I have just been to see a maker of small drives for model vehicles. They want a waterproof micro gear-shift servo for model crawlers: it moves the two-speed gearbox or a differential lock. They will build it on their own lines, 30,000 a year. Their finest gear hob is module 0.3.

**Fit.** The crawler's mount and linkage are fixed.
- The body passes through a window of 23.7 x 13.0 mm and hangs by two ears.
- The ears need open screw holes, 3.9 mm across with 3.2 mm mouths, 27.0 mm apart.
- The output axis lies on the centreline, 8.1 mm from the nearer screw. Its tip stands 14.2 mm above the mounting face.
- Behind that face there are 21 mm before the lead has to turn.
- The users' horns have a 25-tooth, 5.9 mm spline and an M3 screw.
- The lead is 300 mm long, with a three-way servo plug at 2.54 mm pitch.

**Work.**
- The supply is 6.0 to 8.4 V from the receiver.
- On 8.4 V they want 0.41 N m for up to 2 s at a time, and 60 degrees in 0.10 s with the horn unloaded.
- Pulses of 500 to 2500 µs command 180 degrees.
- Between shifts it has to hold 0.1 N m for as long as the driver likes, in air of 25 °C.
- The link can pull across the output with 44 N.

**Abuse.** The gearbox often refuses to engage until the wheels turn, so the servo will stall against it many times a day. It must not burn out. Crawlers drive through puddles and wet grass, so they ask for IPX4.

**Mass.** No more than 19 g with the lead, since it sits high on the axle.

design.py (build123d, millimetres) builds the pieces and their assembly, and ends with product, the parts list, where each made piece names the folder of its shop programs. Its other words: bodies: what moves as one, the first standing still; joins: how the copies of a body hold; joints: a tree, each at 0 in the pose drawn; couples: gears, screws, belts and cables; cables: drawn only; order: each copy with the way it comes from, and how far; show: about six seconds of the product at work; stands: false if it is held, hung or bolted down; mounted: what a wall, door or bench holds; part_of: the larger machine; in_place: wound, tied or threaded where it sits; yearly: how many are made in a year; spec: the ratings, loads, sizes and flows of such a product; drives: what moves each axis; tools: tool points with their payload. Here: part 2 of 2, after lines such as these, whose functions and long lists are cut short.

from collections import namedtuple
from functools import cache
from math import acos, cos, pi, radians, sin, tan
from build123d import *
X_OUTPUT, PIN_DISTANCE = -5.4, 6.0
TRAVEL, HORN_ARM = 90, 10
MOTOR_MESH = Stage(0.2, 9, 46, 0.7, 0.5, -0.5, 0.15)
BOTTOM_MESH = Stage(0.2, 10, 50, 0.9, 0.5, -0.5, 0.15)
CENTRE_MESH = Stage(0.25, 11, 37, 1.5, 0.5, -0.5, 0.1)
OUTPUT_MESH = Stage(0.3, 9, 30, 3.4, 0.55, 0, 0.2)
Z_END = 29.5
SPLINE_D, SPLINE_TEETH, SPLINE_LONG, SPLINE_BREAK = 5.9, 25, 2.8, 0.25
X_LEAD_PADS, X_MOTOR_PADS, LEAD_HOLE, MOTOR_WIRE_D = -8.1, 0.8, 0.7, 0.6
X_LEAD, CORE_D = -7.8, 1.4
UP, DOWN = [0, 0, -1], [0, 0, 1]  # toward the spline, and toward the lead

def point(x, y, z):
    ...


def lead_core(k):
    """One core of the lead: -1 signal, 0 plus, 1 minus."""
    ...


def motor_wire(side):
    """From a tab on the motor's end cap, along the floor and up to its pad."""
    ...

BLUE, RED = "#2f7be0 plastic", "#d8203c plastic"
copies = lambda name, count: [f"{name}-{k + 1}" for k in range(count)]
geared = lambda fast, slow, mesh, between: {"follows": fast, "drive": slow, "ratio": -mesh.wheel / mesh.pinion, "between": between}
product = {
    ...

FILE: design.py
    "couples": [
        geared("top gear", "output", OUTPUT_MESH, ["Top gear-1", "Output gear-1"]),
        geared("centre gear", "top gear", CENTRE_MESH, ["Centre gear-1", "Top gear-1"]),
        geared("bottom gear", "centre gear", BOTTOM_MESH, ["Bottom gear-1", "Centre gear-1"]),
        geared("rotor", "bottom gear", MOTOR_MESH, ["Motor pinion-1", "Bottom gear-1"]),
    ],
    "drives": [{"joint": "output", "by": ["Motor-1", "Motor rotor-1"], "rated": 0.41, "peak": 0.48, "speed": 600, "brake": False}],
    # VBAT, 6.0 to 8.4 V, 1.3 A at stall: receiver, plug, red core, J1, bridge Q1 to Q4 and regulator U2; back by the black core.
    # +3V3, 10 mA: from U2 to the controller U1, the thermistor and the potentiometer's track.
    # Command: white core, J1, R1, U1. Position: the potentiometer's three legs, soldered in the board; its wiper goes to U1.
    # Motor: the bridge (1.7 A; Q5 and Q6 switch its high sides), the pads of M1, the two short wires, the motor's tabs.
    # Protection: U1 reads the shunt R4 under the bridge, the divider on VBAT and the thermistor RT1, which is bedded on the motor's can in heat-conducting silicone.
    # After 2 s at stall it falls back to a holding current of 0.4 A. With the can at 70 C it lowers the current further, to nothing if need be, so that the can gets
    # no hotter; on excess voltage it releases the bridge. There is no brake or stop button.
    # Position loop and protection are U1's firmware, which goes in through the pad TP1 and is not written here
    "cables": [*[{"d": CORE_D, "finish": colour, "through": lead_core(k)} for k, colour in ((-1, "white plastic"), (0, RED), (1, "black plastic"))],
               *[{"d": MOTOR_WIRE_D, "finish": colour, "through": motor_wire(side)} for side, colour in ((1, RED), (-1, "black plastic"))]],
    "order": [
        {"put": ["Middle case-1"]},
        {"put": ["Deck bush-1"], "from": UP, "travel": 4},
        {"put": ["Gear pin-1"], "from": UP, "travel": 10},
        {"group": "motor", "steps": [{"put": ["Motor-1", "Motor rotor-1"]}, {"put": ["Motor pinion-1"], "from": UP, "travel": 4}]},  # the ram stops on the shaft's end
        {"put": ["@motor"], "from": DOWN, "travel": 14},
        {"put": ["Bottom gear-1"], "from": UP, "travel": 11},
        {"put": ["Centre gear-1"], "from": UP, "travel": 10},  # on the nest's sprung pilot, which stands up through the bush until the spindle pushes it out
        {"put": ["Top gear-1"], "from": UP, "travel": 9},
        {"put": ["Gasket-1"], "from": UP, "travel": 16},
        {"group": "output", "steps": [{"put": ["Output gear-1"]}, {"put": ["Output bush-1"], "from": UP, "travel": 8}, {"put": ["Output O-ring-1"], "from": UP, "travel": 7}]},
        {"group": "top", "steps": [{"put": ["Top cover-1"]}, {"put": ["@output"], "from": DOWN, "travel": 16}]},  # the gear's shoulder presses the bush home
        {"put": ["@top"], "from": UP, "travel": 16},  # with the output at neutral; the nest turns the motor until the last teeth mesh
        {"put": ["Gasket-2"], "from": DOWN, "travel": 7},
        # The lead comes tested and with its plug on. On the bench its tinned ends pass through the grommet in the bottom cover, and are soldered in and clipped
        # with the motor's wires. Only then is the potentiometer, which covers the lead's pads, soldered in, and the board is programmed and lacquered.
        {"group": "bottom", "steps": [{"put": ["Bottom cover-1"]}, {"put": ["Grommet-1"], "from": UP, "travel": 11}]},
        {"group": "board", "steps": [{"put": ["Control board-1"]}, {"put": ["Potentiometer-1", "Potentiometer shaft-1"], "from": UP, "travel": 4}]},
        {"put": ["@board"], "from": DOWN, "travel": 13},  # the motor's tabs stand clear of the case for their wires
        {"put": ["Thermal bead-1"], "in_place": "poured"},
        {"put": ["Plug housing-1", *copies("Plug contact", 3)], "from": DOWN, "travel": 5},
        {"put": ["@bottom"], "from": DOWN, "travel": 7},  # slides down the lead
        {"put": copies("Case screw", 4), "from": DOWN, "travel": 24},
        {"put": ["Lead potting-1"], "in_place": "poured"},
        {"put": ["Label-1"], "from": [0, 1, 0], "travel": 3},
        {"put": ["Label-2"], "from": [0, -1, 0], "travel": 3},
    ],
    "show": [{"move": {"output": 45}, "seconds": 1}, {"move": {"output": -45}, "seconds": 1.2}, {"move": {"output": TRAVEL}, "seconds": 1.4},
             {"move": {"output": -TRAVEL}, "seconds": 1.6}, {"move": {"output": 0}, "seconds": 1}],
    "stands": False,
    "mounted": ["Top cover-1"],
    "part_of": "model crawler",
    "tools": [{"on": "Output gear-1", "at": point(X_OUTPUT, HORN_ARM, Z_END), "payload_kg": 4.2}],  # a pull across the tip of the user's horn, which is left out
    # The 16.6 g include about 3 g of lead; the case is splash-proof, IPX4.
    "spec": {"grams": 16.6, "volts": 8.4, "watts": 10, "ip": 4, "mates": [["Output gear-1", "M3"]],
             "loads": [{"joint": "output", "newton_metres": 0.48}, {"on": "Output gear-1", "newtons": 44, "way": [0, 1, 0], "at": point(X_OUTPUT, 0, Z_END - SPLINE_LONG / 2)}],
             "work": [{"drive": "rotor", "by": "motor", "out": "output", "travel": 2 * TRAVEL, "newtons": 410, "rated": 2.6}]},
}
